A rental firm hires out soldering machines to electronics assemblers who need them for a season. It wants a gantry soldering robot with four axes, an iron, a wire feeder and a stand that straddles the customer's fixture.

Units travel between sites, are set up by new hands and get driven into their end stops. They work two shifts in flux smoke and solder splashes. A worn tip must be changed without losing the wire's aim. If power or air fails, the iron must leave the work, nothing may drop, and the tool's turn must still be known afterwards.

The firm keeps its own controllers, which have four axis outputs, outputs for iron and feeder, fuses and the stop circuit. Air comes at 0.5 MPa through a 6 mm hose, from a controller's valve that vents it when power fails.

The maker builds small automation machines. It has general metalworking, printing and assembly shops, and suppliers who cast, mould, forge, stamp, extrude, wind and coat.

| Need | Target or limit |
|---|---|
| Yearly volume | 150 |
| Working travel | 600 front to back, 500 across, 100 mm high |
| Tool rotation | ±360° at every height |
| Top speeds | 500, 500 and 400 mm/s; 900°/s |
| Load at tool shaft | 3 kg |
| Repeatability | ±0.05 mm |
| Joints above the bench | 200 to 280 mm |
| Opening between legs | at least 900 mm |
| Size at rest, without floor cables | 1500 wide, 1200 deep, 1100 mm high |
| Mass | at most 80 kg |
| Iron | 250 W, 450 °C |
| Iron's lean | 15 to 20°, point unmoved |
| Tip force | settable, 2 to 3 N |
| Solder | 0.8 mm wire at 50 mm/s; reels 68 x 68 mm, 500 g |
| Supply | 100 V AC, at most 750 W |
| Protective bonding | IEC 60204-1 |

The designer's answer:

**What has to move**

I allow 2.7 kg for iron, feeder and reel, and 1 kg for the parts that lift them. With the 3 kg load, Z carries 6.7 kg x 9.81 = 66 N. The whole moving bridge comes to about 30 kg. To reach 500 mm/s in 0.125 s it needs 4 m/s², or 30 x 4 = 120 N.

**A moving bridge over a still fixture**

A fixed bridge with a travelling table would be stiffer. But a fixture 600 deep that travels 600 sweeps 1200, more than the stand's own depth of 990, and the table would have to carry whatever the customer puts on it. So the bridge moves front to back (X) on two slides, and a carriage runs along it (Y).

The side frames stand 1108 apart, which leaves 1028 between the legs. Legs of 420 put the tip 191 to 291 above the bench.

The stand is slotted aluminium profile, 80 x 80, with a 40 x 80 tie at the rear only, so the front stays open. Steel tube of 80 x 80 x 4 would weigh 4.69 m x 9.55 kg/m = 45 kg and take the machine past 80 kg. A 3 mm wall might pass on mass, but its pads would need milling level after welding, 1.1 m apart. Profile takes milled base plates, cable clips and earth points anywhere along its slots.

**One screw for two slides**

Four axis outputs leave one motor for X. It drives the left slide, and the right one only guides. At the drive's 310 N peak, with the bridge's centre of mass 0.64 m from the screw, the yaw moment is 198 N m. Shared by two sliders with blocks 72 apart, that is 1.4 kN sideways on each block. The blocks therefore sit in a milled groove of the slider, and screw clearance doesn't set the squareness.

X and Y each have a 12 mm ball screw of 20 mm lead, which turns at 1500 rpm at 500 mm/s. With a 10 mm root and 804 between bearings, the X screw may turn at 15.1 x 10 / 804² x 10⁷ = 2300 rpm. A 10 mm lead would need 3000. The 1.1 N m motor gives 2π x 1.1 x 0.9 / 0.02 = 311 N at low speed, and I count on 125 N running. A matched bearing pair holds the screw at the motor end; the tail floats.

Both motors have a power-off brake. A strap or a lock can be forgotten, and the bridge would then run and crush a hand as the stand is tilted. Stood on end, the bridge pulls with 30 x 9.81 = 294 N; a brake of 1.5 N m holds 2π x 1.5 / 0.02 = 471 N. Closed by a stop at full speed, it loads each block sideways with up to 471 x 0.64 / (2 x 0.072) = 2.1 kN, more than the drive does; such stops are to be tested. Closed brakes also keep the bridge from being pushed off a hand that it has pinned. The controllers therefore need a button that, while held, opens the brakes of X and Y but not Z's; the firm has yet to agree to it.

**Slides that keep most solder out**

Rails bolted straight to the profile would lie open to solder balls. Each slide is instead a channel with the rail inside, and the screw where it is driven, under a stainless strip that passes through the slider. A gap of 4.2 stays open on each side of the strip for the slider's webs, so small splashes can still get in; the guide blocks' wipers are the last seal. One channel section and one slider serve all three slides. The single rail is 24 wide because the Z unit hangs in front of the Y slide: 105 N x 114 mm = 12 N m of roll. Urethane rings take runs into the ends, 3 beyond each stroke.

**The beam**

The Y slide needs an upright face and the saddles a flat one. An angle of 112 x 100 x 8 gives both in one extrusion. With 150 N at mid-span, the hanging 105 N and a share of the Y slide's weight, it sags 150 x 1108³ / (48 x 69,000 x 1.31 x 10⁶) = 0.05 mm, counting that an angle also bends sideways. A box section would resist twist far better, but would need separate feet and a second joint. The softer twist stays open: by itself the angle would turn 105 x 133 x 1108 / (4 x 26,000 x 34,800) = 0.0043 rad at mid-span, or 1.7 mm at the tip. The Y channel, bolted along the web, stiffens it; by how much must be worked out before release.

**Z and R on one shaft**

A motor for R on the lifting part would need its 68 mm length plus 100 of travel, and two more flexing cables. A 16 mm ball spline lets both motors stand still. The lifter moves the shaft, and a pulley round the spline nut turns it.

- **Z:** 400 mm/s needs 1200 rpm, where the motor keeps 0.4 N m. That gives 2π x 0.4 x 0.9 / 0.02 = 113 N against 66. The 0.6 N m brake holds 2π x 0.6 / 0.02 = 188 N without power.
- **R:** 60 to 15 teeth give 4 to 1, so 900°/s is 600 rpm at the motor. Rated torque is 1.2 N m. A battery-free multi-turn encoder keeps the turn.

**Cables for a full turn each way**

A rotary joint would pass air, but would put the thermocouple's millivolts through brushes beside 100 V. I use a free loop of two cables and a hose, about 735 long, gripped in rubber glands at duct and feeder case. Wound clockwise it would drop on to the bare solder wire, so a 4 mm rod bridges the gap between reel and feeder.

**An iron that leaves the work by itself**

A cylinder's spring of at least 8 N pushes the 5.1 N iron up. Air on the rod side gives 84.8 mm² x 0.5 MPa = 42 N and lets it down. The lift is 14.5, after 0.5 of free play. A soft spring carries half the iron's weight, so the tip presses with about 2.6 N, and a screw changes that.

The lean is set on an arc centred on the iron's point, guided by its edges, so the point stays put from 14 to 22°.

**Feeding the wire**

A 20 mm knurled roller pushes the wire, and a sprung roller pinches it with about 22 N. At 290°/s it feeds π x 20 x 290 / 360 = 51 mm/s. Both rollers and the measuring wheel touch one straight wire line. Funnelled guides reach close to the nips so that soft wire can't buckle.

**Making 150 a year**

- Channels, sliders and beam are extruded in 6063. The channels alone take 2.3 m a robot, 345 m a year. Rail seats, slider tables and beam lands carry 0.5 of stock and are milled.
- Thick plates, housings and most head parts are milled or turned from 6061, with internal corners rounded for the cutter.
- Box covers, trays and chain brackets are cut by laser and folded to an inner radius equal to their thickness.
- Duct and feeder case are printed in PA12. The 900 slider caps a year are moulded in ABS, with 1° of draft.
- Rails, screws, spline, bearings, motors, chains, cylinder, heater and tips are bought.

**Building and servicing**

Slot nuts go in before the stand is closed. Each slide is built on the bench, then screwed down. The beam is dowelled on the driven side only, so the guide can be set parallel before its screws are tightened. The Z-R unit hangs on the Y slider as one piece, and the head clamps to the shaft.

Two cable chains carry the supply to the carriage. Plugs of different supplies don't fit each other, and a reducer takes the 6 mm air hose. Those of the X and Y motors both have 14 poles and, swapped, would set the wrong axis moving, so the Y plug has another coding. The last pole of each takes the 24 V that opens the brake. Sockets to match, not in the model yet, come in the box; the firm has yet to agree to fit them to its controllers. Once the iron is cold and the wire is drawn back, the barrel that holds the tip unscrews by hand past the needle, so the wire's aim is kept. Changing a reel takes a hex key, because the knob is locked.

**Verdicts**

- Volume of 150: these processes suit it, but it isn't shown until the machine and assembly hours are added up.
- Travel of 600 x 500 x 100: met, with 3 of overrun at each end.
- ±360° at every height: to be tested. The loop is gripped untwisted at -180°, so +360° could twist it by 540 / 0.735 = 735° a metre, where its cable allows 360. How much goes into bending instead must be worked out, and the loop lengthened if that is too little. Cable stiffness is unknown. The estimate is up to 0.9 N m of the 1.2 rated, so the controllers are set to accelerate R with no more than the 0.3 N m left near its limits.
- Speeds: screw speeds and Z's force suffice on paper; motor torque at speed is to be tested. X's force isn't shown: 120 N of the 125 leaves 5 for friction and for spinning up screw and rotor. If that falls short, X needs a gentler start or a stronger motor.
- 3 kg load: met on the shaft's axis at low speed, with 66 N against the Z drive's rated 100. At 400 mm/s, and for a load off the axis, to be tested.
- ±0.05 mm: to be tested. One-sided drive, beam twist and rail screws that hold by friction in one direction are the weak spots.
- Joint height 200 to 280: met, 191 to 291.
- Opening of 900: met, 1028 between the legs and 948 between the tie's lower brackets.
- Size: met without a guard, at 1311 x 1014 x 968. In motion the cable loop may stand out up to 385 from the shaft and brush the stand, so guards must allow for it. Guarding against the running bridge and the hot iron is missed: a guard interlocked with the stop circuit must come with the machine, and its frame, door and switch have to be worked out. The shaft travels 600 front to back, so a guard clear of the loop may take 600 + 2 x 385 = 1370 of depth, past the 1200 allowed. Its front and rear must therefore be smooth panels that hold the loop in by those 170 and the thickness of the walls; wear of the loop and its drag on R are to be tested.
- 80 kg: met without a guard, at an estimated 62.3; a sum over the parts gives nearer 70. With one it is missed: four walls of 3 mm polycarbonate, at 3.6 kg/m², weigh 2 x (1.31 + 1.2) x 0.97 x 3.6 = 17.5 kg before their frame, and only 10 are left. The guard must therefore stand on its own and be lifted apart from the robot; whether its mass may be counted apart is still to be asked of the firm.
- 250 W: met by the heater's rating. 450 °C at the tip: to be tested.
- Lean of 15 to 20°: met, 14 to 22°.
- Tip force of 2 to 3 N: estimated 1.8 to 3.4, to be tested.
- 0.8 mm wire, 50 mm/s, reel: met; other wire sizes need other rollers.
- 750 W: to be tested. The fused outputs add up to 740 W, without the controllers' own losses. But fuses only cap the draw. At full speed X and Y take 125 x 0.5 / 0.9 = 69 W each, Z 50 (0.4 N m at 1200 rpm) and R 19 (1.2 N m at 900°/s), together 207; heater, feeder, sensors and the three brakes take 250 + 24 + 12 + 25 = 311. That leaves 750 - 207 - 311 = 232 W for losses in motors and controllers, to be measured with all axes running.
- Bonding: leads reach stand, bracket, beam, box, feeder and iron; their copper cross-section has still to be set by the standard, and resistance is to be tested.
- Loss of power or air: met. The spring lifts the iron, the brake holds Z and the encoder keeps R's turn. R has no brake and can be turned by hand.
- No drop if the Z belt tears: missed, because the brake sits on the motor. It must sit on the Z screw instead, which makes the box taller, within the 1100 - 968 = 132 left. The duct is in the way above the screw's end, so box top, duct and cable loop have to be laid out anew. The Z encoder turns with the motor and can't see a torn belt, so a switch on the belt must open the stop circuit and so close the brake; how far the tool sinks first is to be tested. The model below has neither this brake and switch nor the guard; they, R's end stop, the sum for the beam's twist and the firm's word on the sockets and on the button that frees a pinned hand hold up its release.
- Tip change with the aim kept: met with the needle's end 11 from its aim point, where the barrel passes with 1.6 to spare.
- Two shifts in smoke and splashes: to be tested.
- Travel between sites: the brakes hold X, Y and Z whenever power is off, so nobody has to remember a lock. R has none, and a strap in the box, also still to be modelled, ties the head to the stand. Forgotten, it lets the head swing and pull at its cable loop, but the bridge stays where it is. A weak spot is the X motor, which ends 1010 - 994 = 16 behind the beam caps: laid on its rear, the stand would rest on brake and encoder, so it must travel upright or lie on thicker blocks.
- Runs into the end stops: to be tested, at 30 kg x 0.5² / 2 = 3.8 J. X's rings stand on the driven side only. Pressed by half their 13.5, they push with some 2 x 3.8 / 0.00675 = 1.1 kN, and each block takes 1.1 x 0.64 / (2 x 0.072) = 5 kN sideways. That must first be checked against the blocks' rating, and the guide given rings too if it is too much. R has no end stop in the model; one that allows a full turn each way must be added, or R can wind up its loop.

design.py (build123d, millimetres) builds the pieces and their assembly, and ends with product, the parts list, where each made piece names the folder of its shop programs. Part 1 of 5:

FILE: design.py
"""Gantry soldering robot, four axes (X 600, Y 500, Z 100, R +-360), with iron, wire feeder and a stand of slotted profile."""

import math
from collections import Counter, defaultdict
from functools import cache

from build123d import *


UP, DOWN, LEFT, RIGHT, FRONT, BACK = (Vector(v) for v in ((0, 0, 1), (0, 0, -1), (-1, 0, 0), (1, 0, 0), (0, -1, 0), (0, 1, 0)))
ADD, CUT = Mode.ADD, Mode.SUBTRACT
SIDES = (-1, 1)

# Metric screws: pitch, clearance hole, counterbore, the socket head's diameter, key
PITCH = {3: 0.5, 4: 0.7, 5: 0.8, 6: 1, 8: 1.25}
CLEAR = {3: 3.4, 4: 4.5, 5: 5.5, 6: 6.6, 8: 9}
SINK = {3: 6, 4: 8, 5: 9.5, 6: 11, 8: 14}
CAP_HEAD = {3: 5.5, 4: 7, 5: 8.5, 6: 10, 8: 13}
KEY = {3: 2.5, 4: 3, 5: 4, 6: 5, 8: 6}
CLINCH = {3: (4.2, 6.3, 1.5), 4: (5.4, 7.9, 2)}  # hole, body, height
LEAD_IN = 0.5
SEAT_STOCK = 0.5  # on an extrusion, where a face is milled
OVERRUN = 3  # from each end of a stroke to its bumper
SEAT_TIGHT, JOURNAL_TIGHT, JOURNAL_FREE, END_FLOAT = 0.01, 0.005, 0.01, 1.5  # ball bearings: M7 seats, k5 and g6 journals, and a tail's room along its axis

# Stand: 40-series profile with 8 mm slots
PROFILE, SLOT_AT, CORE_D = 80, 20, 6.8
SLOT_W, SLOT_LIP, SLOT_DEPTH = 8.2, 4.5, 12.25
SPAN, DEPTH, LEG_H, TIE_W = 1108, 990, 420, 40
CAP_T = 4
LEG_BOLTS = [(-SLOT_AT, -SLOT_AT), (SLOT_AT, SLOT_AT)]  # their heads slide into the beam's lower slots
LEG_Y = (PROFILE / 2, DEPTH - PROFILE / 2)
GUSSET, GUSSET_W, GUSSET_T, GUSSET_HOLE = 40, 30, 6, 23
PLATE_T, PLATE_IN, PLATE_OUT = 8, 43, 57
STAND_TOP, BODY_H = LEG_H + PROFILE, 467.5
BASE = STAND_TOP + PLATE_T  # the slides stand at this height
UPPER_SLOT = STAND_TOP - SLOT_AT
BUNDLE = [*[(x, y) for x in (-18.5, -6.5) for y in (10.5, 0, -10.5)], (-12.5, 5)]  # five cables, the hose and the earth lead, beside the left rear leg
BUNDLE_SLOT, BUNDLE_CLIPS, EARTH_Z = -32, (380, 130), 70
MOTOR_PLUG_AT, MOTOR_PLUG_LEAN, MOTOR_PLUG = (-626, 972, 432), 40, (14, 20, 30)  # in the X motor's cable
FLOOR_PLUG_D, FLOOR_PLUG_L, FLOOR_PLUG_TURN, TRUNK_PLUG_D, TRUNK_D = 20, 60, 35, 26, 11
FLOOR_PLUGS = [(42, FLOOR_PLUG_D), (0, FLOOR_PLUG_D), (-46, TRUNK_PLUG_D), (21, FLOOR_PLUG_D), (-21, FLOOR_PLUG_D), (-68, FLOOR_PLUG_D / 2)]  # place and diameter: X, Y, trunk, heater, feeder, air

# Slides. Own frame: y from the channel's far end toward the motor, z up from its underside.
SLIDE_W, FLANGE_H, WALL_OUT, WALL_IN, SLIDE_H, FLOOR_T = 85, 32.5, 29, 26.2, 53.5, 5.5
X_LENGTH, Y_LENGTH, X_STROKE, Y_STROKE = 778, 742, 600, 500
X_FIRST, Y_FIRST = 84, 116  # the slider's middle at the far end of its stroke
X_AT, Y_AT = 276, 286
FLANGE_X = 36
X_FLANGE_HOLES = [X_LENGTH / 2 + 200 * k for k in (-1.5, -0.5, 0.5, 1.5)]
Y_FLANGE_HOLES = [24 + 160 * k for k in range(5)]
PLATE_SCREWS = [(s * SLOT_AT, X_LENGTH / 2 + 250 * k) for k in (-1, 0, 1) for s in SIDES]
PORT_X, PORT_Z, END_HOLE_Z = 35.5, 23.5, 8
SCREW_Z, SCREW_D, SCREW_LEAD = 36, 12, 20
RAIL_SEAT, RAIL_PITCH, BLOCK_AT = 8, 80, (-46, 26)  # a screw in every second hole of the rail
DATUM_TOP, LIP_H, BLOCK_PLAY = 10, 3.5, 0.04  # the shoulder that the rail is set against, and the groove that takes the blocks
# Linear guides: rail w, h; block w, length, top; its M3 holes across, along and deep; the rail's height under its screws
WIDE_GUIDE = (24, 8.5, 40, 46.1, 14, 28, 15, 3.6, 4)  # MGW12C
GUIDE_12 = (12, 8, 27, 34.7, 13, 20, 15, 3.5, 3.5)  # MGN12C
GUIDE_9 = (9, 6.5, 20, 28.9, 10, 15, 10, 3, 3)  # MGN9C
BLOCK_TOP = RAIL_SEAT + WIDE_GUIDE[4]
BLOCK_HOLES = [(s * WIDE_GUIDE[5] / 2, y + t * WIDE_GUIDE[6] / 2) for y in BLOCK_AT for t in SIDES for s in SIDES]
BLOCK_SCREW_Z = BLOCK_TOP + 22
SLIDER_L, SLIDER_W, SLIDER_TOP, TABLE_Z = 140, 72, 70, 55
TABLE_HOLES = [(s * 30, t * 36) for t in SIDES for s in SIDES]
TABLE_DOWELS = [(s * 30, 0) for s in SIDES]
SLIDER_CAP_L, SLIDER_CAP_SINK, DRAFT = 15, 12, 1
SLIDER_CAP_HOLES = [(s * 30, 62.5) for s in SIDES]
NUT_D, NUT_L, NUT_FLANGE = 24, 30, 8  # ball nut 1220
NUT_HOLES = [(s * 16 * math.cos(math.radians(30)), SCREW_Z + t * 8) for t in SIDES for s in SIDES]
STRIP_W, STRIP_T, STRIP_OVER = 44, 2, 13
STRIP_Z, STRIP_HOLE_X, STRIP_HOLE_Y = SLIDE_H - STRIP_T, 16, 7
GLIDE, GLIDE_AT = (20, 16, 0.9), 60  # the strip rides on these where it sags
END_T, SPIGOT = 14, 2
TAIL_Y = -11  # 608 bearing
HOUSING_H, HOUSING_L, HOUSING_BEVEL, HOUSING_SINK, PAIR_Y = 68, 40, 12, 10, 22
CAP_D, CAP_FLANGE, CAP_GAP = 38.05, 5, 0.3  # the flange stands clear, so that the spigot clamps the outer rings
CAP_HOLES = [(16 * math.cos(a), 16 * math.sin(a)) for a in map(math.radians, (45, 135, 225, 315))]
X_BRACKET_L, Y_BRACKET_L, BRACKET_GRIP = 62, 48, 30
BRACKET_HOLES = [(s * 36, 42) for s in SIDES]
BUMPER_D, BUMPER_GRIP, BUMPER_Y = 22, 4, TAIL_Y + 7
BACKING_BORE, BACKING_D, BACKING_T = 16, 21.9, 1.5  # DIN 988 support ring behind each bumper; it spans the tail bearing's shield, or the bearing block's bore
X_BUMPER_L, Y_BUMPER_L = (first - SLIDER_L // 2 - OVERRUN - BUMPER_Y - BACKING_T for first in (X_FIRST, Y_FIRST))
NEMA23, NEMA17, NEMA14 = (56.4, 47.14, 38.1, 8), (42.3, 31, 22, 5), (35.2, 26, 22, 5)  # frame, hole square, pilot, shaft
XY_MOTOR_L, Z_MOTOR_L, R_MOTOR_L, FEED_MOTOR_L = 116, 112, 68, 34
Z_STACK, R_STACK = 60, 48
COUPLING_AT = 7  # from the motor's face
SENSOR_X, SENSOR_HOLE, SENSOR_L, SENSOR_EAR = 19, 29.5, 34, 3
SENSOR_AFTER, SENSOR_EXIT, LEAD_HOLE, LEAD_Z = 24, 50, 4.5, 9.5

# Gantry; heights from BASE
SADDLE_T, SADDLE_FRONT, SADDLE_BACK = 15, -55, 174
BEAM_HOLES = [(s * 30, y) for y in (106, 150) for s in SIDES]
BEAM_DOWELS = [(0, y) for y in (106, 150)]
BEAM_L, BEAM_H, BEAM_W, BEAM_T = SPAN + SLIDE_W, 112, 100, 8
BEAM_Z = SLIDER_TOP + SADDLE_T
GANTRY_Y = END_T + X_AT
WEB_Y = GANTRY_Y + SADDLE_BACK - BEAM_T
Y_START, Y_MIDDLE = 372, 151
BEAM_LANDS = [(22, Y_MIDDLE - BEAM_Z - 23), (Y_MIDDLE - BEAM_Z + 23, BEAM_H)]
BEAM_EARTH = (-556, 34)

# Cable chains, 62 x 25
LINK_W, LINK_H, LINK_CHEEK, LINK_PIN, LINK_TURN = 62, 25, 2.4, 6, 30
BEND_R, BEND_LINKS = 100, 10
LINK_PITCH = 2 * BEND_R * math.sin(math.pi / 2 / BEND_LINKS)
X_CHAIN, Y_CHAIN = (13, 4), (7, 7)  # links in the lower and the upper run
CHAIN_END_L, CHAIN_END_HOLE, CHAIN_END_T = 38, 27, 3
CHAIN_END_X = (-14, 14)
SHEET, CHAIN_BRACKET_T = 2, 3
X_TRAY_Z, X_TRAY_FROM, X_TRAY_L, X_TRAY_W = -9, 170, 660, 106
Y_TRAY_Z, Y_TRAY_FROM, Y_TRAY_L, Y_TRAY_W = 138, -400, 730, 74
X_TRAY_SCREWS, Y_TRAY_SCREWS, TRAY_DROP = (30, 330, 630), (40, 340, 680), 19
X_CHAIN_X, X_BEND_Y, Y_CHAIN_Y, Y_BEND_X = -662, 337, 502, 218
X_FOOT, X_EYE = (X_BEND_Y + n * LINK_PITCH for n in X_CHAIN)
Y_FOOT, Y_EYE = (Y_BEND_X - n * LINK_PITCH for n in Y_CHAIN)
X_BRACKET_LEFT, X_BRACKET_SCREWS = -696, [(y, BEAM_Z - 3) for y in (505, 392)]

# Z-R unit. Own frame: x from the Y slider's middle, y from its face, z from BASE. What lies inside the covers
BOX_X, BOX_Y = Y_START - Y_AT, WEB_Y - SLIDER_TOP
BOX_HALF, BOX_FRONT, BOX_BACK, BOX_LOW, BOX_NOTCH, BOX_TOP, SKIN = 66, -106, 76, 125, 203, 415, 1.5
INNER = BOX_HALF - SKIN
BACK_T, BACK_LOW, BACK_HOLE_Z = 12, 101, 112
FLOOR_Z, DECK_Z, DECK_T, SHELF_Z, SHELF_T, FOOT_Z, FOOT_T = 127, 377, 12, 224, 8, 219, 9
FLOOR_TOP, DECK_TOP, SHELF_TOP = FLOOR_Z + DECK_T, DECK_Z + DECK_T, SHELF_Z + SHELF_T
FLOOR_MID, DECK_MID, SHELF_MID, FOOT_MID = FLOOR_Z + DECK_T / 2, DECK_Z + DECK_T / 2, SHELF_Z + SHELF_T / 2, FOOT_Z + FOOT_T / 2
SHAFT_Y, SHAFT_D, Z_STROKE, Z_ABOVE = -59, 16, 100, 20
BEARING_W, BEARING_FLANGE = 5, 1.1  # F688ZZ and F6801ZZ
BEARING_SINK, Z_PULLEY_Z = BEARING_W - BEARING_FLANGE, DECK_TOP + BEARING_FLANGE
Z_SCREW, Z_MOTOR, R_CENTRES, R_SWING = (-35, -40), (-35, 38), 97.4, 6  # belts of 228 and 312; the R motor is swung aside, to pass the Z motor
R_MOTOR = (R_CENTRES * math.sin(math.radians(R_SWING)), SHAFT_Y + R_CENTRES * math.cos(math.radians(R_SWING)))
PAD_AT, PAD_D, PAD_SEAT, PAD_L, PAD_GRIP = (Z_SCREW[0], -19.5), 9, 8.7, 14, 3
Z_RAIL_X, Z_RAIL_Z, Z_RAIL_L = 32, 227, 150
Z_RAIL_HOLES = [12.5 + 25 * k for k in range(6)]
LIFTER_H, LIFTER_FACE = 28, -BACK_T - GUIDE_12[4]
LIFTER_Z = DECK_Z - (PAD_L - PAD_GRIP) - OVERRUN - Z_ABOVE - LIFTER_H
PAD_RECESS = FOOT_Z + FOOT_T + PAD_L - PAD_GRIP + OVERRUN + Z_STROKE - Z_ABOVE - LIFTER_Z  # in the lifter, for the lower pad
LIFTER_TOP, LIFTER_MID = LIFTER_Z + LIFTER_H, LIFTER_Z + LIFTER_H / 2
LIFTER_HOLES = [(Z_RAIL_X + s * GUIDE_12[5] / 2, LIFTER_MID + t * GUIDE_12[6] / 2) for t in SIDES for s in SIDES]
LIFTER_GRIP, LIFTER_NOSE = 17, -20
Z_FLAG, Z_FLAG_L, Z_FLAG_HEAD = (-6, LIFTER_NOSE, LIFTER_TOP - 8), 8, (12, 2.25)  # the wide steel head of a DIN 921 M4 screw, which covers the home sensor up to the upper pad
Z_NUT_D, Z_NUT_FLANGE, Z_NUT_HOLES = 20, 5, (-14, 14)
HUB_TOP, HUB_HOLES = 186, [(26.75 * math.cos(a), 26.75 * math.sin(a)) for a in map(math.radians, (45, 135, 225, 315))]
SPLINE_NUT_D, SPLINE_NUT_Z, SPLINE_NUT_L, KEYWAY = 31, 172, 50, (3.5, 2, 17.5)
KEY_FLAT, KEY_FLAT_L, KEY_HEAD, KEY_SCREWS = 19, 19, (21, 4), (-7, 7)
PULLEY_NECK_D, DOG_Z, DOG_TIP = 44, 197, 17  # the dog's head is set 1 from its sensor, and locked
BELT_PITCH, BELT_W, BELT_T, TEETH_W, R_TEETH_Z = 3, 6, 1.3, 7, 209
R_TEETH, R_MOTOR_TEETH, Z_TEETH, TOOTH_GAP, TOOTH_DEPTH = 60, 15, 24, 1.9, 1.2
PULLEY_TEETH_AT, PULLEY_SCREW_AT, PULLEY_H = 2, 13.5, 17
FLOOR_SCREWS, FLOOR_DOWELS, DECK_SCREWS, DECK_DOWELS, SHELF_SCREWS = (-50, -18, 18, 50), (-34, 34), (-46, 10, 46), (-14, 22), (-58, 58)
FOOT_SCREWS = (Z_SCREW[0] - 9, Z_SCREW[0] + 9)
STAY_T, STAY_Z, STAY_Y = 7, 325, 21
STAY_SCREWS = (STAY_Z - 5, STAY_Z + 5)
SIDE_SCREWS = {"back": [(-BACK_T / 2, z) for z in (142, 242, 302, 358)], "floor": [(-48, FLOOR_MID)], "shelf": [(STAY_Y, SHELF_MID)], "stay": [(STAY_Y, STAY_Z)], "deck": [(66, DECK_MID)]}
ALL_SIDE_SCREWS = [p for points in SIDE_SCREWS.values() for p in points]
LID_SCREWS, BOX_EARTH_X, INLET, INLET_SLOT = (-45, 45), 0, (30, 401), (28, 14)  # the plugs of the trunk cable pass the slot
BOARD_W, BOARD_H, BOARD_T, BOARD_AT, SPACER_L = 54, 72, 1.6, (28, 333), 6
BOARD_HOLES = [(s * 23, t * 32) for t in SIDES for s in SIDES]
BOARD_PLUGS = {"trunk power": (9, 22), "trunk signals": (-12, 22), "z motor": (15, -2), "r motor": (4, -16), "z encoder": (-7, 8), "r encoder": (-14, -6), "z home": (12, -28), "r home": (-12, -22)}
Z_SENSOR, Z_SENSOR_EXIT, R_SENSOR_EXIT = (Z_FLAG[0], 358), (Z_FLAG[0], 310), (48, 250)
DUCT_W, DUCT_D, DUCT_LOW, DUCT_TOP, DUCT_END, DUCT_WALL, DUCT_FLANGE = 52, 38, 246, BODY_H - PLATE_T, -35, 2.5, 2
DUCT_SCREW_X, DUCT_SCREW_Z, DUCT_SCREW_Y, DUCT_GLAND_Y = 32, 253, -70, BOX_FRONT - 18

# Head. Own frame: origin at the iron's point, on the shaft's axis.
TIP_Z = -237
POST_W, POST_D, POST_LOW, POST_TOP, POST_GRIP = 26, 24, 195, 322, 30
CLAMP_X, CLAMP_SCREWS, POST_SET_Z = 14.5, (301, 315), 307
POST_SCREWS, FEEDER_SCREWS, REEL_PLATE_SCREWS = (-7, 7), (236, 270), (245, 262)
POST_DOWELS = (-4.5, 8)
FEEDER_X0, FEEDER_X1, FEEDER_LOW, FEEDER_TOP, FEEDER_FRONT, FEEDER_FLOOR = -100, -15, 222, 284, -43, -20
FEEDER_BACK, FEEDER_ROOF, WINDOW_T = -POST_D / 2, FEEDER_TOP - 5, 2
WINDOW_HOLES = [(x, z) for z in (FEEDER_LOW + 4, FEEDER_TOP - 4) for x in (FEEDER_X0 + 4, FEEDER_X1 - 4)]
WIRE_Y, WIRE_Z, WIRE_D, ROLLER_D, ROLLER_X = -35, 253, 0.8, 20, -58
WIRE_BED = WIRE_Z - WIRE_D / 2  # drive roller and encoder wheel both reach up to here, so that the wire runs straight
DRIVE_Z, PINCH_Z = WIRE_BED - ROLLER_D / 2, WIRE_BED + ROLLER_D / 2
TRACK_W, TRACK_DEPTH, KNURL_W, TRACK_AT, LEVER_BOSS = 3.15, 0.5, 3, (14, 6), -32.5  # the wire's track: knurled on the drive roller, sunk in the pinch roller
PIVOT, LEVER_FACE, LEVER_Y, SPRING_SEAT, LEVER_LIFT = (-38, 268), -29, -24.6, 265.5, 2.9
THUMB_X, THUMB_TIPS, THUMB_L = (-85, -27), (268, 269.5), 16  # one guides the spring and stops the lever; the other opens the rollers
IDLER_D, TYRE_D = 12, 10
IDLER = (-86, WIRE_BED - IDLER_D / 2)
TYRE = (IDLER[0], WIRE_BED + TYRE_D / 2 - 0.1)  # on the lever; it presses the wire on the encoder's wheel
WIRE_GUIDES, WIRE_GUIDE_L, WIRE_GUIDE_FRONT, WIRE_GUIDE_SCREWS = (ROLLER_X - 15, ROLLER_X + 15), 16, -39, (-6.5, -14.5)
WIRE_BORE, FUNNEL = 1.8, 3.4
CASE_BACK, CASE_LOW, CASE_WALL, CASE_SCREWS = 72, 214, 2, (232, 274)
CASE_INLET, CASE_OUTLETS, TERMINAL_SCREWS = (54, 260), [(-84, 42), (-40, 40)], (38, 62)
CORD_OUTLET, TERMINAL_Z, HEATER_BLOCK_Z, CASE_BOSS = (-68, 54), 240, 266, 8
CASE_LID_SCREWS = [(x, z) for z in (CASE_LOW + 5, FEEDER_TOP - 5) for x in (FEEDER_X0 + 3, FEEDER_X1 - 5)]
CASE_FOOT_X, EARTH_AT = -25, (-28, 274)
GLAND_OPENING, GLAND_WAYS = (32, 14), [(9, 7), (0, 7), (-9, 4)]  # place and diameter of each way
GLAND_BARB, GLAND_NOSE, GLAND_LEAD, GLAND_GRIP = 1, 4, 20, 0.5  # the barb behind the wall, its lead-in's length and angle, and how much the ways are narrower than their cables
REEL, REEL_D, COIL_D, REEL_W, REEL_PLATE_T, FELT_T, SPINDLE_COLLAR = (55, 245), 68, 52, 68, 4, 2, 4
BRAKE_SPRING, SHIM_T, KNOB_RECESS = (22, 1.1, 15), 1, 14
SHIM_Z = SPINDLE_COLLAR + 2 * FELT_T + REEL_W
REEL_PLATE_HOLES = [(x, REEL[1] + 37) for x in (32, 46, 60)]  # the middle one takes the loop's bow, the others cable ties
BOW_AT, BOW_D, BOW_R, BOW_BACK, BOW_END, BOW_THREAD, BOW_CHAMFER = REEL_PLATE_HOLES[1], 4, 10, 22, FEEDER_X1 + 1, 16, 0.5
LOOP = [((-95, -150, 295), BACK + RIGHT / 2), ((-185, -110, 250), BACK + UP), ((-250, -25, 215), UP), ((-255, 65, 200), UP), ((-205, 95, 225), UP)]
HEAD_BRACKET_Y, HEAD_BAR_Z = (-8, 23), 175
TILT, ARC_R, ARC_W, ARC_T, ARC_SCREWS = 15, 153, 26, 5, (-19, -13)
LAND_H, GIB_T, ARC_PLAY = 3, 6, 0.02  # the arm's edges run between a land of the bracket and a gib
GIB_SCREWS, GIB_SINK = [(-49, 166), (-35, 170), (-46, 185), (-26, 186)], 6

# Iron. Own frame: the head's, leaning by TILT.
IRON_LIFT, CUSHION, ROD_GAP = 15, 16, 0.5  # the cylinder's stroke, the slide's travel, and how far the rod draws back from the finger
BODY_HALF, BODY_FRONT, BODY_BACK, BODY_LOW, BODY_TOP, NECK_D, NECK_TOP = 15, -12, 18, 100, 170, 14, 118
BASE_FRONT, BASE_BACK, BASE_LOW, BASE_TOP = BODY_BACK + GUIDE_9[4], 36, 88, 206
IRON_RAIL_Z, IRON_RAIL_L, IRON_RAIL_HOLES, IRON_BLOCK_Z, IRON_GRIP = 118, 50, (5, 25, 45), 137, 22.5
IRON_BLOCK_HOLES = [(s * GUIDE_9[5] / 2, IRON_BLOCK_Z + t * GUIDE_9[6] / 2) for t in SIDES for s in SIDES]
ARM_SCREWS, SLIDE_COVER_SCREWS, SLIDE_COVER_BACK = [(-26, 144), (-26, 156)], [(-14, 112), (6, 112), (-14, 194)], 58
ARM_DOWELS = [(-18, 142.5), (-19, 161)]
SLIDE_WALL, SLIDE_ROOF = 3, 5
CYLINDER_X, CYLINDER_Y, CYLINDER_Z, CYLINDER_L = -4, 44, 126, 38
CYLINDER_SCREWS = [(CYLINDER_X + 8.5, 131), (CYLINDER_X - 8.5, 159)]
FINGER_T, FINGER_X, FINGER_SCREWS = 4, (-7, 5), (-5, 10)
SPRING_X, SPRING_LOW, SPRING_LEDGE, SPRING_BORE, SETTING_THREAD = 15, 110, 152, (6.8, 67.5), 32  # the cushion spring stands on a screw in a bore of the cover
FITTING, SLIDE_PLUG, PLUG_TAIL = (46, 99), (47, 195), 6
PINCH_SPRING, CUSHION_SPRING = (6.4, 0.8, FEEDER_ROOF - SPRING_SEAT), (6.5, 0.5, BODY_TOP - SPRING_LOW)  # outside, wire, fitted length
COVER_FRONT, COIN_AT, COVER_SCREWS, PLUG_Z = -25, (7.5, 124), [(-10, 165), (-10, 124)], 155
STRAP_ENDS = [(BODY_HALF, 6, 152), (22, 32, 178)]
COLLAR_D, HEATER_D, HEATER_SET_Z, NECK_SET_Z = 20, 8, 90, 109
TIP_TOP, BARREL_THREAD = 58, 15
ANGLE_CLAMP_Z, ANGLE_CLAMP_T, ANGLE_BLOCK_Z, ANGLE_PLATE_T = 70, 7, 54, 4
ANGLE_OUTLINE = [(-43, -16, 2), (-21, -16, 2), (-21, 6, 2), (-43, 6, 2)]
ANGLE_SCREWS, ANGLE_CLAMP_X, ROD_X, ROD_LOW, ROD_LOCKS = [(-39, -11), (-25, -11)], 16, -33, 33, (58, 66)
AIM, AIM_AT = 45 + TILT, Vector(-1.5, 0, 2)
AIM_WAY = Vector(-math.sin(math.radians(AIM)), 0, math.cos(math.radians(AIM)))
HOLDER_FROM, HOLDER_L, HOLDER_CLAMP, HOLDER_SET, ARM_FRONT, ARM_ROD_Z = 35, 73, 62, 69, -8, 40
NEEDLE_THREAD, FERRULE_GRIP, NOZZLE_THREAD = 8, 12, (12, 20)
NEEDLE_FROM, LOBE, LOBE_HOLES = 11, (30, 12.5, 21.5), [(along, across) for along in (32.5, 36, 39.5) for across in (15, 19)]  # the barrel comes off past needle and lobe

# Turned pieces: (diameter, z) along the outside and along the bore
HUB_SEAT, HUB_JOURNAL = 47 - SEAT_TIGHT, 35 + 2 * JOURNAL_TIGHT
BEARING_CAP = [(25.9, -2 - CAP_GAP), (25.9, 0), (CAP_D, 0), (CAP_D, CAP_FLANGE - 0.5), (CAP_D - 1, CAP_FLANGE)], [(22.5, -2 - CAP_GAP), (22.5, CAP_FLANGE)]
SPLINE_HOUSING = [(59, FLOOR_TOP), (60, FLOOR_TOP + 0.5), (60, HUB_TOP - 0.5), (59, HUB_TOP)], [(48, FLOOR_TOP), (HUB_SEAT, FLOOR_TOP + 0.5), (HUB_SEAT, FLOOR_TOP + 5), (44, FLOOR_TOP + 5), (44, HUB_TOP - 7), (HUB_SEAT, HUB_TOP - 7), (HUB_SEAT, HUB_TOP - 0.5), (48, HUB_TOP)]
R_TIP_D = R_TEETH * BELT_PITCH / math.pi - 0.76
CIRCLIP_Z = FLOOR_TOP - 3.5
SPLINE_PULLEY = ([(34, 133.5), (HUB_JOURNAL, 134), (HUB_JOURNAL, CIRCLIP_Z - 0.1), (33, CIRCLIP_Z - 0.1), (33, CIRCLIP_Z + 1.5), (HUB_JOURNAL, CIRCLIP_Z + 1.5), (HUB_JOURNAL, HUB_TOP), (38.5, HUB_TOP), (38.5, HUB_TOP + 1), (PULLEY_NECK_D, HUB_TOP + 1), (PULLEY_NECK_D, R_TEETH_Z - 2), (60, R_TEETH_Z - 2), (60, R_TEETH_Z), (R_TIP_D, R_TEETH_Z), (R_TIP_D, R_TEETH_Z + TEETH_W)],
                 [(20, 133.5), (20, SPLINE_NUT_Z), (SPLINE_NUT_D, SPLINE_NUT_Z), (SPLINE_NUT_D, R_TEETH_Z + TEETH_W - 0.5), (SPLINE_NUT_D + 1, R_TEETH_Z + TEETH_W)])
Z_SPACER_L, SHAFT_SPACER_L = (round(plate - 2 * BEARING_SINK, 1) for plate in (DECK_T, LIFTER_H))
Z_SPACER = [(10.5, 0), (10.5, Z_SPACER_L)], [(8.1, 0), (8.1, Z_SPACER_L)]  # between two inner rings, so that the nut's force doesn't cross the balls
SHAFT_SPACER = [(15, 0), (15, SHAFT_SPACER_L)], [(12.1, 0), (12.1, SHAFT_SPACER_L)]
DRIVE_ROLLER = [(14, 0), (14, 9), (ROLLER_D, 9), (ROLLER_D, 25), (19, 25.5)], [(5, 0), (5, 25.5)]  # its knurl is left off
TRACK = [(ROLLER_D - 2 * deep, TRACK_AT[1] + s * TRACK_W / 2) for deep, s in ((0, -1), (TRACK_DEPTH, -1), (TRACK_DEPTH, 1), (0, 1))]
PINCH_ROLLER = [(19, 0), (ROLLER_D, 0.5), *TRACK, (ROLLER_D, 11), (19, 11.5)], [(11, 0), (11, 3.5), (13 - SEAT_TIGHT, 3.5), (13 - SEAT_TIGHT, 11), (14, 11.5)]  # for a 624 bearing
PINCH_KNOB = [(3.2, -10), (4, -9.6), (4, -1), (3, -1), (3, 0.5), (4 - JOURNAL_FREE, 0.5), (4 - JOURNAL_FREE, 5), (6.5, 5), (6.5, 8.5), (14, 8.5), (14, 22.5), (12, 23.5)], []  # it clamps the bearing's inner ring
WIRE_NOZZLE = [(4, -9), (4, -5.5), (5.96, -4.5), (5.96, 0), (9, 0), (9, 3), (5.96, 3), (5.96, 20), (4.6, 22)], [(FUNNEL, -9), (1.4, -9 + (FUNNEL - 1.4) / 2 / math.tan(math.radians(30))), (1.4, 1), (2.6, 1), (2.6, 22)]  # the tube is pushed in to the shoulder
REEL_SPINDLE = [(27, 0), (28, 0.5), (28, SPINDLE_COLLAR), (18.6, SPINDLE_COLLAR), (18.6, 79.5), (17.6, 80), (6.3, 80), (6.3, 82), (8, 82), (8, 111.2), (6.4, 112)], []
REEL_KNOB = [(30, 0), (30, 8), (42, 8), (42, 24), (38, 26)], [(27, 0), (27, KNOB_RECESS), (8, KNOB_RECESS), (8, 26)]
KNOB_SET_Z = 20  # locks the knob, which the reel's drag would unscrew
TIP = [(1.6, 0), (9, 13), (9, 18), (12, 18), (12, TIP_TOP)], [(0, 0), (0, 7.8), (3.02, 7.8), (3.02, 19.8), (HEATER_D + 0.02, 19.8), (HEATER_D + 0.02, TIP_TOP)]  # the barrel clamps it against the holder
HEATER = [(2.4, 8), (3, 8.3), (3, 20), (HEATER_D, 20), (HEATER_D, NECK_TOP)], []  # the thermocouple lies in its nose; 38 are heated, with 26 W a square centimetre
BARREL = [(15, 15), (18, 17), (18, 65.5)], [(9.2, 15), (9.2, 18), (BARREL_THREAD - 1, 18), (BARREL_THREAD - 1, 55), (BARREL_THREAD, 55), (BARREL_THREAD, 65.5)]  # screwed on by hand, with anti-seize paste
HEATER_HOLDER = [(13.6, TIP_TOP), (BARREL_THREAD, TIP_TOP + 0.7), (BARREL_THREAD, 64), (13.5, 64), (13.5, 66), (COLLAR_D, 66), (COLLAR_D, 79), (COLLAR_D - 2, 80), (NECK_D - 0.03, 80), (NECK_D - 0.03, NECK_TOP - 0.5), (NECK_D - 1, NECK_TOP)], [(HEATER_D + 0.1, TIP_TOP), (HEATER_D + 0.1, NECK_TOP)]
NEEDLE_ROD = [(4.2, 0), (4.96, 0.4), *[(d, z + dz) for z in range(46, 58, 2) for d, dz in ((4.96, 0), (4.5, 0), (4.5, 0.5), (4.96, 0.5))], (4.96, 59.6), (4.2, 60)], []  # the rings are its scale
NEEDLE_HOLDER = [(5.5, 0), (6.96, 3), (6.96, HOLDER_L - 8), (11, HOLDER_L - 8), (11, HOLDER_L - 0.5), (10, HOLDER_L)], [(4, 0), (4, 10), (3.3, 10), (3.3, HOLDER_L - FERRULE_GRIP), (4.1, HOLDER_L - FERRULE_GRIP), (4.1, HOLDER_L)]


# ---------------------------------------------------------------- Features

def into(point, way):
    """The place of a screw or hole that enters at point, going that way."""
    return Plane(point, z_dir=-way).location


def block(x0, x1, y0, y1, z0, z1, mode=ADD):
    with Locations(((x0 + x1) / 2, (y0 + y1) / 2, (z0 + z1) / 2)):
        Box(abs(x1 - x0), abs(y1 - y0), abs(z1 - z0), mode=mode)


def peg(points, way, d, length, mode=ADD):
    with Locations(*[into(p, way) for p in points]):
        Cylinder(d / 2, length, align=(Align.CENTER, Align.CENTER, Align.MAX), mode=mode)


def drill(points, way, d, depth):
    peg(points, way, d, depth, CUT)


def countersink(points, way, d, to_d):
    with Locations(*[into(p, way) for p in points]):
        Cone(to_d / 2, d / 2, (d - to_d) / 2, align=(Align.CENTER, Align.CENTER, Align.MAX), mode=CUT)


def seat(points, way, d, depth):
    """A bored or reamed hole with its lead-in."""
    drill(points, way, d, depth)
    countersink(points, way, d + 2 * LEAD_IN, d)


def tap(points, way, size, depth):
    """A blind thread, and the core hole that runs on under it."""
    drill(points, way, size, depth)
    drill(points, way, round(size - PITCH[size], 1), depth + 2 * PITCH[size])


def dowel_hole(points, way, d, depth):
    """Blind; the drill goes further than the reamer."""
    seat(points, way, d, depth)
    drill(points, way, d - 0.2, depth + 1)


def counterbore(points, way, size, sink, depth):
    drill(points, way, CLEAR[size], depth)
    drill(points, way, SINK[size], sink)


def shape(outline):
    """A sketch through corners (u, v) or (u, v, radius)."""
    with BuildSketch(mode=Mode.PRIVATE) as sketch:
        turn = sum(a[0] * b[1] - a[1] * b[0] for a, b in zip(outline, [*outline[1:], outline[0]]))
        Polygon(*[p[:2] for p in (outline if turn > 0 else outline[::-1])], align=None)
        for u, v, radius in (p for p in outline if len(p) == 3 and p[2]):
            fillet(sketch.vertices().sort_by_distance((u, v, 0))[0], radius)
    return sketch.sketch


def rectangle(u0, u1, v0, v1, radius=0):
    return [(u0, v0, radius), (u1, v0, radius), (u1, v1, radius), (u0, v1, radius)]


def oval(length, width, turn=0):
    with BuildSketch(mode=Mode.PRIVATE) as sketch:
        SlotOverall(length, width, turn)
    return sketch.sketch


def both_sides(half):
    return [*half, *[(-p[0], *p[1:]) for p in reversed(half)]]


def prism(plane, outline, length, way, mode):
    extrude(plane * (shape(outline) if isinstance(outline, list) else outline), length, dir=way, mode=mode)


def along_x(outline, x0, x1, mode=ADD):
    prism(Plane.YZ.offset(x0), outline, x1 - x0, RIGHT, mode)


def along_y(outline, y0, y1, mode=ADD):
    prism(Plane.XZ.offset(-y0), outline, y1 - y0, BACK, mode)


def along_z(outline, z0, z1, mode=ADD):
    prism(Plane.XY.offset(z0), outline, z1 - z0, UP, mode)


def spin(outside, bore=()):
    """Revolves a profile of (diameter, z) about z."""
    inside = bore or [(0, outside[0][1]), (0, outside[-1][1])]
    revolve(Plane.XZ * shape([(d / 2, z) for d, z in [*outside, *reversed(inside)]]), Axis.Z)


def folded(path, t):
    """The section of a sheet of thickness t that lies left of a path with square corners, bent to an inner radius of t."""
    ways = [(Vector(b) - Vector(a)).normalized() for a, b in zip(path, path[1:])]
    near, far = [], []
    for k, p in enumerate(path):
        before, after = ways[max(k - 1, 0)], ways[min(k, len(ways) - 1)]
        turn = round(before.cross(after).Z)
        q = Vector(p) + UP.cross(before + after if turn else before) * t
        near.append((*p, {0: 0, 1: 2 * t, -1: t}[turn]))
        far.append((q.X, q.Y, {0: 0, 1: t, -1: 2 * t}[turn]))
    return near + far[::-1]


def square(pitch, u=0, v=0):
    return [(u + s * pitch / 2, v + t * pitch / 2) for t in SIDES for s in SIDES]


def on_x(x, points):
    return [(x, y, z) for y, z in points]


def on_y(y, points):
    return [(x, y, z) for x, z in points]


def on_z(z, points):
    return [(x, y, z) for x, y in points]


def on_arc(radius, angle):
    return radius * math.sin(math.radians(angle)), radius * math.cos(math.radians(angle))


# ---------------------------------------------------------------- Stand

def profile_section(width):
    """Slotted profile, 80 high and 40 or 80 wide."""
    across = (-SLOT_AT, SLOT_AT) if width == PROFILE else (0,)
    slot = shape(both_sides([(SLOT_W / 2, 1), (SLOT_W / 2, -SLOT_LIP), (10, -SLOT_LIP), (10, -7.75), (5.5, -SLOT_DEPTH)]))
    quarter = [(37.5, 7.5), (31.2, 7.5), (25.2, 13.5), (16, 13.5), (13.5, 16), (13.5, 25.2), (7.5, 31.2), (7.5, 37.5)] if width == PROFILE else [(17.5, 7.5), (11.2, 7.5), (5.2, 13.5)]
    with BuildSketch() as section:
        RectangleRounded(width, PROFILE, 3)
        with Locations(*[Location((x, s * PROFILE / 2), 90 - 90 * s) for x in across for s in SIDES], *[Location((s * width / 2, t * SLOT_AT), -90 * s) for t in SIDES for s in SIDES]):
            add(slot, mode=CUT)
        with Locations(*[(x, t * SLOT_AT) for x in across for t in SIDES]):
            Circle(CORE_D / 2, mode=CUT)
        with GridLocations(width - 10, PROFILE - 10, 2, 2):
            RectangleRounded(5, 5, 0.8, mode=CUT)
        add(shape(both_sides([(x, -y) for x, y in reversed(quarter)] + quarter)), mode=CUT)
    return section.sketch


def make_leg():
    with BuildPart() as leg:
        along_z(profile_section(PROFILE), 0, LEG_H)
        drill(on_z(LEG_H, LEG_BOLTS), DOWN, 8, 27)
        drill(on_z(0, LEG_BOLTS), UP, 8, 27)  # for the bolts that fix the stand to its bench or line
    return leg.part


def make_side_beam():
    bolts = [(x, y + at, PROFILE / 2) for at in LEG_Y for x, y in LEG_BOLTS]
    with BuildPart() as beam:
        along_y(profile_section(PROFILE), 0, DEPTH)
        drill(bolts, DOWN, 7.5, PROFILE - 10)  # for the key
    return beam.part


def make_rear_tie():
    with BuildPart() as tie:
        along_x(profile_section(TIE_W), -(SPAN - PROFILE) / 2, (SPAN - PROFILE) / 2)
    return tie.part


def make_base_plate():
    with BuildPart() as plate:
        block(-PLATE_OUT, PLATE_IN, -END_T, X_LENGTH + END_T, -PLATE_T, 0)
        drill([(s * FLANGE_X, y, 0) for y in X_FLANGE_HOLES for s in SIDES], DOWN, 5, PLATE_T)
        drill(on_z(0, PLATE_SCREWS), DOWN, CLEAR[6], PLATE_T)
        countersink(on_z(0, PLATE_SCREWS), DOWN, 13.44, CLEAR[6])
    return plate.part


# ---------------------------------------------------------------- Slides

def channel_section():
    """As extruded, with stock on the underside, the rail's seat and its shoulder."""
    half = [(SLIDE_W / 2, -SEAT_STOCK, 0.5), (SLIDE_W / 2, 11), (SLIDE_W / 2 - 1, 12), (SLIDE_W / 2, 13), (SLIDE_W / 2, FLANGE_H, 1), (WALL_OUT, FLANGE_H, 1), (WALL_OUT, SLIDE_H, 1), (WALL_IN, SLIDE_H, 0.5),
            (WALL_IN, FLOOR_T, 1), (14.5, FLOOR_T), (14.5, RAIL_SEAT + SEAT_STOCK)]
    with BuildSketch() as section:
        add(shape(both_sides(half)))
        add(shape(rectangle(-14.5, SEAT_STOCK - WIDE_GUIDE[0] / 2, FLOOR_T, DATUM_TOP)))
        with Locations(*[(s * 34.2, 10.5) for s in SIDES]):
            RectangleRounded(9.6, 14, 1.5, mode=CUT)
        with Locations(*[(s * PORT_X, PORT_Z) for s in SIDES]):
            Circle(2.1, mode=CUT)
    return section.sketch


def rail_holes(length):
    count = int((length - 30) // RAIL_PITCH) + 1
    return [length / 2 + RAIL_PITCH * (k - (count - 1) / 2) for k in range(count)]


def channel(length, flange_holes, last, side):
    with BuildPart() as body:
        along_y(channel_section(), 0, length)
        block(-SLIDE_W, SLIDE_W, 0, length, -SEAT_STOCK, 0, CUT)
        block(-WIDE_GUIDE[0] / 2, 15, 0, length, RAIL_SEAT, DATUM_TOP, CUT)
        drill([(s * FLANGE_X, y, FLANGE_H) for y in flange_holes for s in SIDES], DOWN, CLEAR[5], FLANGE_H)
        drill([(0, y, RAIL_SEAT) for y in rail_holes(length)], DOWN, 4, RAIL_SEAT)
        drill([(side * SENSOR_X, last + SENSOR_AFTER + SENSOR_HOLE, FLOOR_T)], DOWN, 3, FLOOR_T)
        drill([(side * SLIDE_W / 2, last + SENSOR_AFTER + SENSOR_EXIT, LEAD_Z)], LEFT * side, LEAD_HOLE, SLIDE_W / 2 - WALL_IN)
        for y, way in ((0, BACK), (length, FRONT)):
            drill([(s * PORT_X, y, PORT_Z) for s in SIDES], way, 5, 13)
    return body.part


def make_x_channel():
    return channel(X_LENGTH, X_FLANGE_HOLES, X_FIRST + X_STROKE, -1)


def make_y_channel():
    return channel(Y_LENGTH, Y_FLANGE_HOLES, Y_FIRST + Y_STROKE, 1)


def strip_holes(length):
    return [(s * STRIP_HOLE_X, y) for y in (-STRIP_HOLE_Y, length + STRIP_HOLE_Y) for s in SIDES]


def cover_strip(length):
    with BuildPart() as strip:
        along_z(rectangle(-STRIP_W / 2, STRIP_W / 2, -STRIP_OVER, length + STRIP_OVER, 3), 0, STRIP_T)
        drill(on_z(0, strip_holes(length)), UP, CLEAR[3], STRIP_T)
    return strip.part


def make_x_strip():
    return cover_strip(X_LENGTH)


def make_y_strip():
    return cover_strip(Y_LENGTH)


def slider_section():
    """As extruded, with stock on the table and in the groove for the blocks."""
    groove, lip = WIDE_GUIDE[2] / 2 - SEAT_STOCK, BLOCK_TOP - LIP_H
    with BuildSketch() as section:
        add(shape(both_sides([(groove, BLOCK_TOP - SEAT_STOCK), (groove, lip), (25.5, lip, 2), (25.5, TABLE_Z, 0.5), (SLIDER_W / 2, TABLE_Z, 1), (SLIDER_W / 2, SLIDER_TOP + SEAT_STOCK, 0.5)])))
        add(shape(rectangle(-22.6, 22.6, STRIP_Z - 1, TABLE_Z + 0.5, 0.5)), mode=CUT)  # the cover strip runs through here
        with Locations((0, SCREW_Z)):
            Circle(7.5, mode=CUT)
    return section.sketch


def make_slider():
    groove = (WIDE_GUIDE[2] + BLOCK_PLAY) / 2
    with BuildPart() as slider:
        along_y(slider_section(), -SLIDER_L / 2, SLIDER_L / 2)
        block(-SLIDER_W, SLIDER_W, -SLIDER_L / 2, SLIDER_L / 2, SLIDER_TOP, SLIDER_TOP + SEAT_STOCK, CUT)
        block(-groove, groove, -SLIDER_L / 2, SLIDER_L / 2, BLOCK_TOP - LIP_H, BLOCK_TOP, CUT)
        seat([(0, SLIDER_L / 2, SCREW_Z)], FRONT, NUT_D, NUT_L + 1)
        tap(on_y(SLIDER_L / 2, NUT_HOLES), FRONT, 4, 10)
        counterbore(on_z(SLIDER_TOP, BLOCK_HOLES), DOWN, 3, SLIDER_TOP - BLOCK_SCREW_Z, SLIDER_TOP - BLOCK_TOP)
        drill(on_z(SLIDER_TOP, TABLE_HOLES), DOWN, 6, SLIDER_TOP - TABLE_Z)
        dowel_hole(on_z(SLIDER_TOP, TABLE_DOWELS), DOWN, 5, 9)
        for s in SIDES:
            tap(on_y(s * SLIDER_L / 2, SLIDER_CAP_HOLES), FRONT * s, 3, 8.5)
    return slider.part


def make_slider_cap():
    low, high, wall = TABLE_Z + 0.7, SLIDER_TOP - 0.5, 2.5
    with BuildPart() as cap:
        extrude(Plane.XZ * shape(both_sides([(SLIDER_W / 2, low, 1.5), (SLIDER_W / 2, high, 2)])), SLIDER_CAP_L, dir=BACK, taper=DRAFT)
        chamfer(cap.faces().sort_by(Axis.Y)[-1].edges(), 0.8)
        along_x([(1, high), (SLIDER_CAP_L, high), (SLIDER_CAP_L, high - 3)], -23, 23, CUT)
        loft([Plane.XZ * shape(rectangle(-24.5, 24.5, low + wall, high - wall, 1)), Plane.XZ.offset(wall - SLIDER_CAP_L) * shape(rectangle(-24, 24, low + wall + 0.3, high - 2 * wall, 1))], mode=CUT)
        drill(on_y(0, SLIDER_CAP_HOLES), BACK, CLEAR[3], SLIDER_CAP_L)
        with Locations(*[into(p, FRONT) for p in on_y(SLIDER_CAP_L, SLIDER_CAP_HOLES)]):
            Cone(3.8, 4, SLIDER_CAP_SINK, align=(Align.CENTER, Align.CENTER, Align.MAX), mode=CUT)
    return cap.part


def spigot():
    """Enters the channel between its walls; its play lets the block be set to the ball screw before it is tightened."""
    return rectangle(-WALL_IN + 0.3, WALL_IN - 0.3, DATUM_TOP + 0.3, STRIP_Z - 1, 3)


def make_end_block():
    with BuildPart() as end:
        along_y(both_sides([(SLIDE_W / 2, 0, 1), (SLIDE_W / 2, FLANGE_H, 2), (WALL_OUT, FLANGE_H, 3.2), (WALL_OUT, SLIDE_H, 2)]), -END_T, 0)
        along_y(spigot(), 0, SPIGOT)
        block(-STRIP_W / 2 - 0.3, STRIP_W / 2 + 0.3, -END_T, 0, STRIP_Z, SLIDE_H, CUT)
        seat([(0, SPIGOT, SCREW_Z)], FRONT, 22 - SEAT_TIGHT, SPIGOT - TAIL_Y)
        drill([(0, TAIL_Y, SCREW_Z)], FRONT, 16, 1)
        counterbore([(s * PORT_X, -END_T, PORT_Z) for s in SIDES], BACK, 5, 4, END_T)
        tap([(-PORT_X, -END_T, END_HOLE_Z)], BACK, 3, 6)
        tap([(s * STRIP_HOLE_X, -STRIP_HOLE_Y, STRIP_Z) for s in SIDES], DOWN, 3, 7.5)
    return end.part


def housing_outline():
    return both_sides([(SLIDE_W / 2, 0, 1), (SLIDE_W / 2, HOUSING_H - HOUSING_BEVEL, 1), (SLIDE_W / 2 - HOUSING_BEVEL, HOUSING_H, 1)])

def make_bearing_block():
    with BuildPart() as housing:
        along_y(housing_outline(), 0, HOUSING_L)
        along_y(spigot(), -SPIGOT, 0)
        along_z(rectangle(-STRIP_W / 2 - 0.4, STRIP_W / 2 + 0.4, -5, STRIP_OVER + 1, 3.2), STRIP_Z, HOUSING_H, CUT)
        drill([(0, -SPIGOT, SCREW_Z)], BACK, 20, HOUSING_L)
        seat([(0, -SPIGOT, SCREW_Z)], BACK, BUMPER_D, BUMPER_GRIP)
        seat([(0, HOUSING_L, SCREW_Z)], FRONT, 26, HOUSING_L - PAIR_Y)
        tap([(x, HOUSING_L, SCREW_Z + z) for x, z in CAP_HOLES], FRONT, 3, 8.5)
        counterbore([(s * PORT_X, HOUSING_L, PORT_Z) for s in SIDES], FRONT, 5, HOUSING_SINK, HOUSING_L)
        tap(on_y(HOUSING_L, BRACKET_HOLES), FRONT, 5, 12)
        tap([(s * STRIP_HOLE_X, STRIP_HOLE_Y, STRIP_Z) for s in SIDES], DOWN, 3, 7.5)
    return housing.part


def make_bearing_cap():
    with BuildPart() as cap:
        spin(*BEARING_CAP)
        drill(on_z(0, CAP_HOLES), UP, CLEAR[3], CAP_FLANGE)
    return cap.part


def motor_bracket(length):
    with BuildPart() as bracket:
        along_y(housing_outline(), 0, length)
        seat([(0, length, SCREW_Z)], FRONT, NEMA23[2], length)  # NEMA 23 pilot
        countersink([(0, 0, SCREW_Z)], BACK, NEMA23[2] + 2 * LEAD_IN, NEMA23[2])
        tap(on_y(length, square(NEMA23[1], 0, SCREW_Z)), FRONT, 5, 13)
        counterbore(on_y(length, BRACKET_HOLES), FRONT, 5, length - BRACKET_GRIP, length)
    return bracket.part


def make_x_motor_bracket():
    return motor_bracket(X_BRACKET_L)


def make_y_motor_bracket():
    return motor_bracket(Y_BRACKET_L)


# ---------------------------------------------------------------- Gantry

def make_saddle():
    with BuildPart() as saddle:
        along_z(rectangle(-SLIDE_W / 2, SLIDE_W / 2, SADDLE_FRONT, SADDLE_BACK, 2), 0, SADDLE_T)
        counterbore(on_z(SADDLE_T, TABLE_HOLES), DOWN, 6, 6.5, SADDLE_T)
        drill(on_z(SADDLE_T, BEAM_HOLES), DOWN, 6, SADDLE_T)
        seat(on_z(SADDLE_T, TABLE_DOWELS), DOWN, 5, SADDLE_T)
        dowel_hole(on_z(SADDLE_T, BEAM_DOWELS), DOWN, 5, 10)
    return saddle.part


def beam_section():
    """An angle, as extruded, with stock on its foot and on the two lands of its web, where the Y slide lies."""
    (start, lower), (upper, _), stock = *BEAM_LANDS, -SEAT_STOCK
    return shape([(BEAM_T - BEAM_W, stock, 0.5), (BEAM_T, stock, 0.5), (BEAM_T, BEAM_H, 0.5), (stock, BEAM_H, 0.5), (stock, upper), (1, upper), (1, lower), (stock, lower), (stock, start), (0, start),
                  (0, BEAM_T, 4), (BEAM_T - BEAM_W, BEAM_T, 0.5)])


def make_cross_beam():
    toe = GANTRY_Y - WEB_Y
    with BuildPart() as beam:
        along_x(beam_section(), -BEAM_L / 2, BEAM_L / 2)
        block(-BEAM_L / 2, BEAM_L / 2, -BEAM_W, BEAM_T, -SEAT_STOCK, 0, CUT)
        block(-BEAM_L / 2, BEAM_L / 2, -SEAT_STOCK, 0, BEAM_LANDS[0][0], BEAM_H, CUT)
        along_y(rectangle(-BEAM_L / 2, BEAM_L / 2, -30, BEAM_H, 12), -BEAM_W, BEAM_T, Mode.INTERSECT)
        drill([(s * SPAN / 2 + x, toe + y, 0) for s in SIDES for x, y in BEAM_HOLES], UP, CLEAR[6], BEAM_T)
        seat([(x - SPAN / 2, toe + y, 0) for x, y in BEAM_DOWELS], UP, 5, BEAM_T)
        drill([(Y_START - y, 0, Y_MIDDLE - BEAM_Z + s * FLANGE_X) for y in Y_FLANGE_HOLES for s in SIDES], BACK, 5, BEAM_T)
        drill([(Y_TRAY_FROM + at, 0, Y_TRAY_Z - TRAY_DROP - BEAM_Z) for at in Y_TRAY_SCREWS], BACK, 6, BEAM_T)
        drill(on_y(0, [BEAM_EARTH]), BACK, 4, BEAM_T)
    return beam.part


def tray(width, length, screws, chain_x, foot_hole):
    with BuildPart() as sheet:
        along_y(folded([(-width, 18), (-width, -SHEET), (-SHEET, -SHEET), (-SHEET, -TRAY_DROP - 11)], SHEET), 0, length)
        drill([(0, y, -TRAY_DROP) for y in screws], LEFT, CLEAR[6], SHEET)
        drill([(chain_x + x, foot_hole, 0) for x in CHAIN_END_X], DOWN, CLINCH[4][0], SHEET)
    return sheet.part


def make_x_tray():
    return tray(X_TRAY_W, X_TRAY_L, X_TRAY_SCREWS, X_CHAIN_X + (SPAN + PROFILE) / 2, X_FOOT + CHAIN_END_HOLE - X_TRAY_FROM)


def make_y_tray():
    return tray(Y_TRAY_W, Y_TRAY_L, Y_TRAY_SCREWS, WEB_Y + BEAM_T - Y_CHAIN_Y, Y_FOOT - CHAIN_END_HOLE - Y_TRAY_FROM)


def make_x_chain_bracket():
    """A shelf on the beam's left end, with a post and a ledge for the chain's moving end."""
    low, high, rear, left, right = BEAM_Z + BEAM_T, X_TRAY_Z + 2 * BEND_R, 522, X_BRACKET_LEFT, -SPAN / 2 - 18
    post_left, post_right, t = -655, -604, CHAIN_BRACKET_T
    with BuildPart() as bracket:
        along_x(folded([(382, low), (rear, low), (rear, high), (X_EYE + 14, high)], t), left, right)
        block(post_right, right, WEB_Y - 6, rear, low, high, CUT)
        block(left, post_left, rear - 8, rear, low, high - 55, CUT)
        block(left, left + 2 * t, 382, rear - 8, low, low + t, CUT)
        along_y(folded([(left + 10, low + t), (left, low + t), (left, low - 18)], t), 382, rear - 8)
        drill([(x - SPAN / 2, GANTRY_Y + y, low) for x, y in BEAM_HOLES if x < 0], UP, CLEAR[6], t)
        drill([(X_CHAIN_X + x, X_EYE + CHAIN_END_HOLE, high) for x in CHAIN_END_X], DOWN, CLINCH[4][0], t)
        drill(on_x(left, X_BRACKET_SCREWS), RIGHT, CLINCH[4][0], t)
    return bracket.part


def make_y_chain_bracket():
    ledge, left, t = Y_TRAY_Z + 2 * BEND_R, Y_EYE - BOX_X - CHAIN_END_L - 6, CHAIN_BRACKET_T
    with BuildPart() as bracket:
        along_x(folded([(BOX_BACK, DECK_MID + 8), (BOX_BACK, ledge - t), (Y_CHAIN_Y - BOX_Y + 34, ledge - t)], t), left, BOX_HALF + 14)
        block(left + 60, BOX_HALF + 14, BOX_BACK, BOX_BACK + 90, ledge - t, ledge + 22, CUT)
        drill([(x, BOX_BACK, DECK_MID) for x in (*LID_SCREWS, BOX_EARTH_X)], BACK, CLEAR[4], t)
        drill([(Y_EYE - BOX_X - CHAIN_END_HOLE, Y_CHAIN_Y - BOX_Y + y, ledge) for y in CHAIN_END_X], DOWN, CLINCH[4][0], t)
    return bracket.part


# ---------------------------------------------------------------- Z-R unit

def side_threads(plate):
    for s in SIDES:
        tap(on_x(s * INNER, SIDE_SCREWS[plate]), LEFT * s, 3, 6)


def motor_slots(at, z, t):
    """NEMA 17, with 1.5 each way to fit and tighten the belt."""
    with BuildSketch(Plane.XY.offset(z), mode=Mode.PRIVATE) as slots:
        with Locations(at):
            SlotOverall(NEMA17[2] + 3.2, NEMA17[2] + 0.2, 90)
        with Locations(*square(NEMA17[1], *at)):
            SlotOverall(CLEAR[3] + 3, CLEAR[3], 90)
    extrude(slots.sketch, t, dir=UP, mode=CUT)


def make_back_plate():
    with BuildPart() as plate:
        block(-INNER, INNER, -BACK_T, 0, BACK_LOW, DECK_Z)
        along_y(rectangle(-21, 31, R_TEETH_Z - 3, R_TEETH_Z + TEETH_W + 1, 4), -BACK_T, 0, CUT)  # the R belt passes
        for x, z in (Z_SENSOR_EXIT, R_SENSOR_EXIT):
            along_y(rectangle(x - 4, x + 4, z - 11, z + 11, 3.5), -BACK_T, 0, CUT)
        counterbore([(y, -BACK_T, Y_MIDDLE + x) for x, y in TABLE_HOLES], BACK, 6, 6.2, BACK_T)
        dowel_hole([(y, 0, Y_MIDDLE + x) for x, y in TABLE_DOWELS], FRONT, 5, 9)
        counterbore([(x, 0, FLOOR_MID) for x in FLOOR_SCREWS], FRONT, 5, 6, BACK_T)
        seat([(x, 0, FLOOR_MID) for x in FLOOR_DOWELS], FRONT, 5, BACK_T)
        counterbore([(x, 0, FOOT_MID) for x in FOOT_SCREWS], FRONT, 4, 5, BACK_T)
        counterbore([(x, -BACK_T, SHELF_MID) for x in SHELF_SCREWS], BACK, 4, 5, BACK_T)
        drill([(s * (INNER - STAY_T / 2), 0, z) for z in STAY_SCREWS for s in SIDES], FRONT, CLEAR[3], BACK_T)
        tap([(Z_RAIL_X, -BACK_T, Z_RAIL_Z + z) for z in Z_RAIL_HOLES], BACK, 3, 7)
        tap([(Z_SENSOR[0], -BACK_T, Z_SENSOR[1] - SENSOR_HOLE), (SENSOR_HOLE - 3, -BACK_T, DOG_Z)], BACK, 3, 7)
        tap([(BOARD_AT[0] + x, 0, BOARD_AT[1] + z) for x, z in BOARD_HOLES], FRONT, 3, 6)
        tap([(x, -BACK_T / 2, DECK_Z) for x in DECK_SCREWS], DOWN, 4, 10)
        seat([(x, -BACK_T / 2, DECK_Z) for x in DECK_DOWELS], DOWN, 5, 10)
        side_threads("back")
        for s in SIDES:
            tap([(s * INNER, -BACK_T / 2, BACK_HOLE_Z)], LEFT * s, 4, 8)
    return plate.part
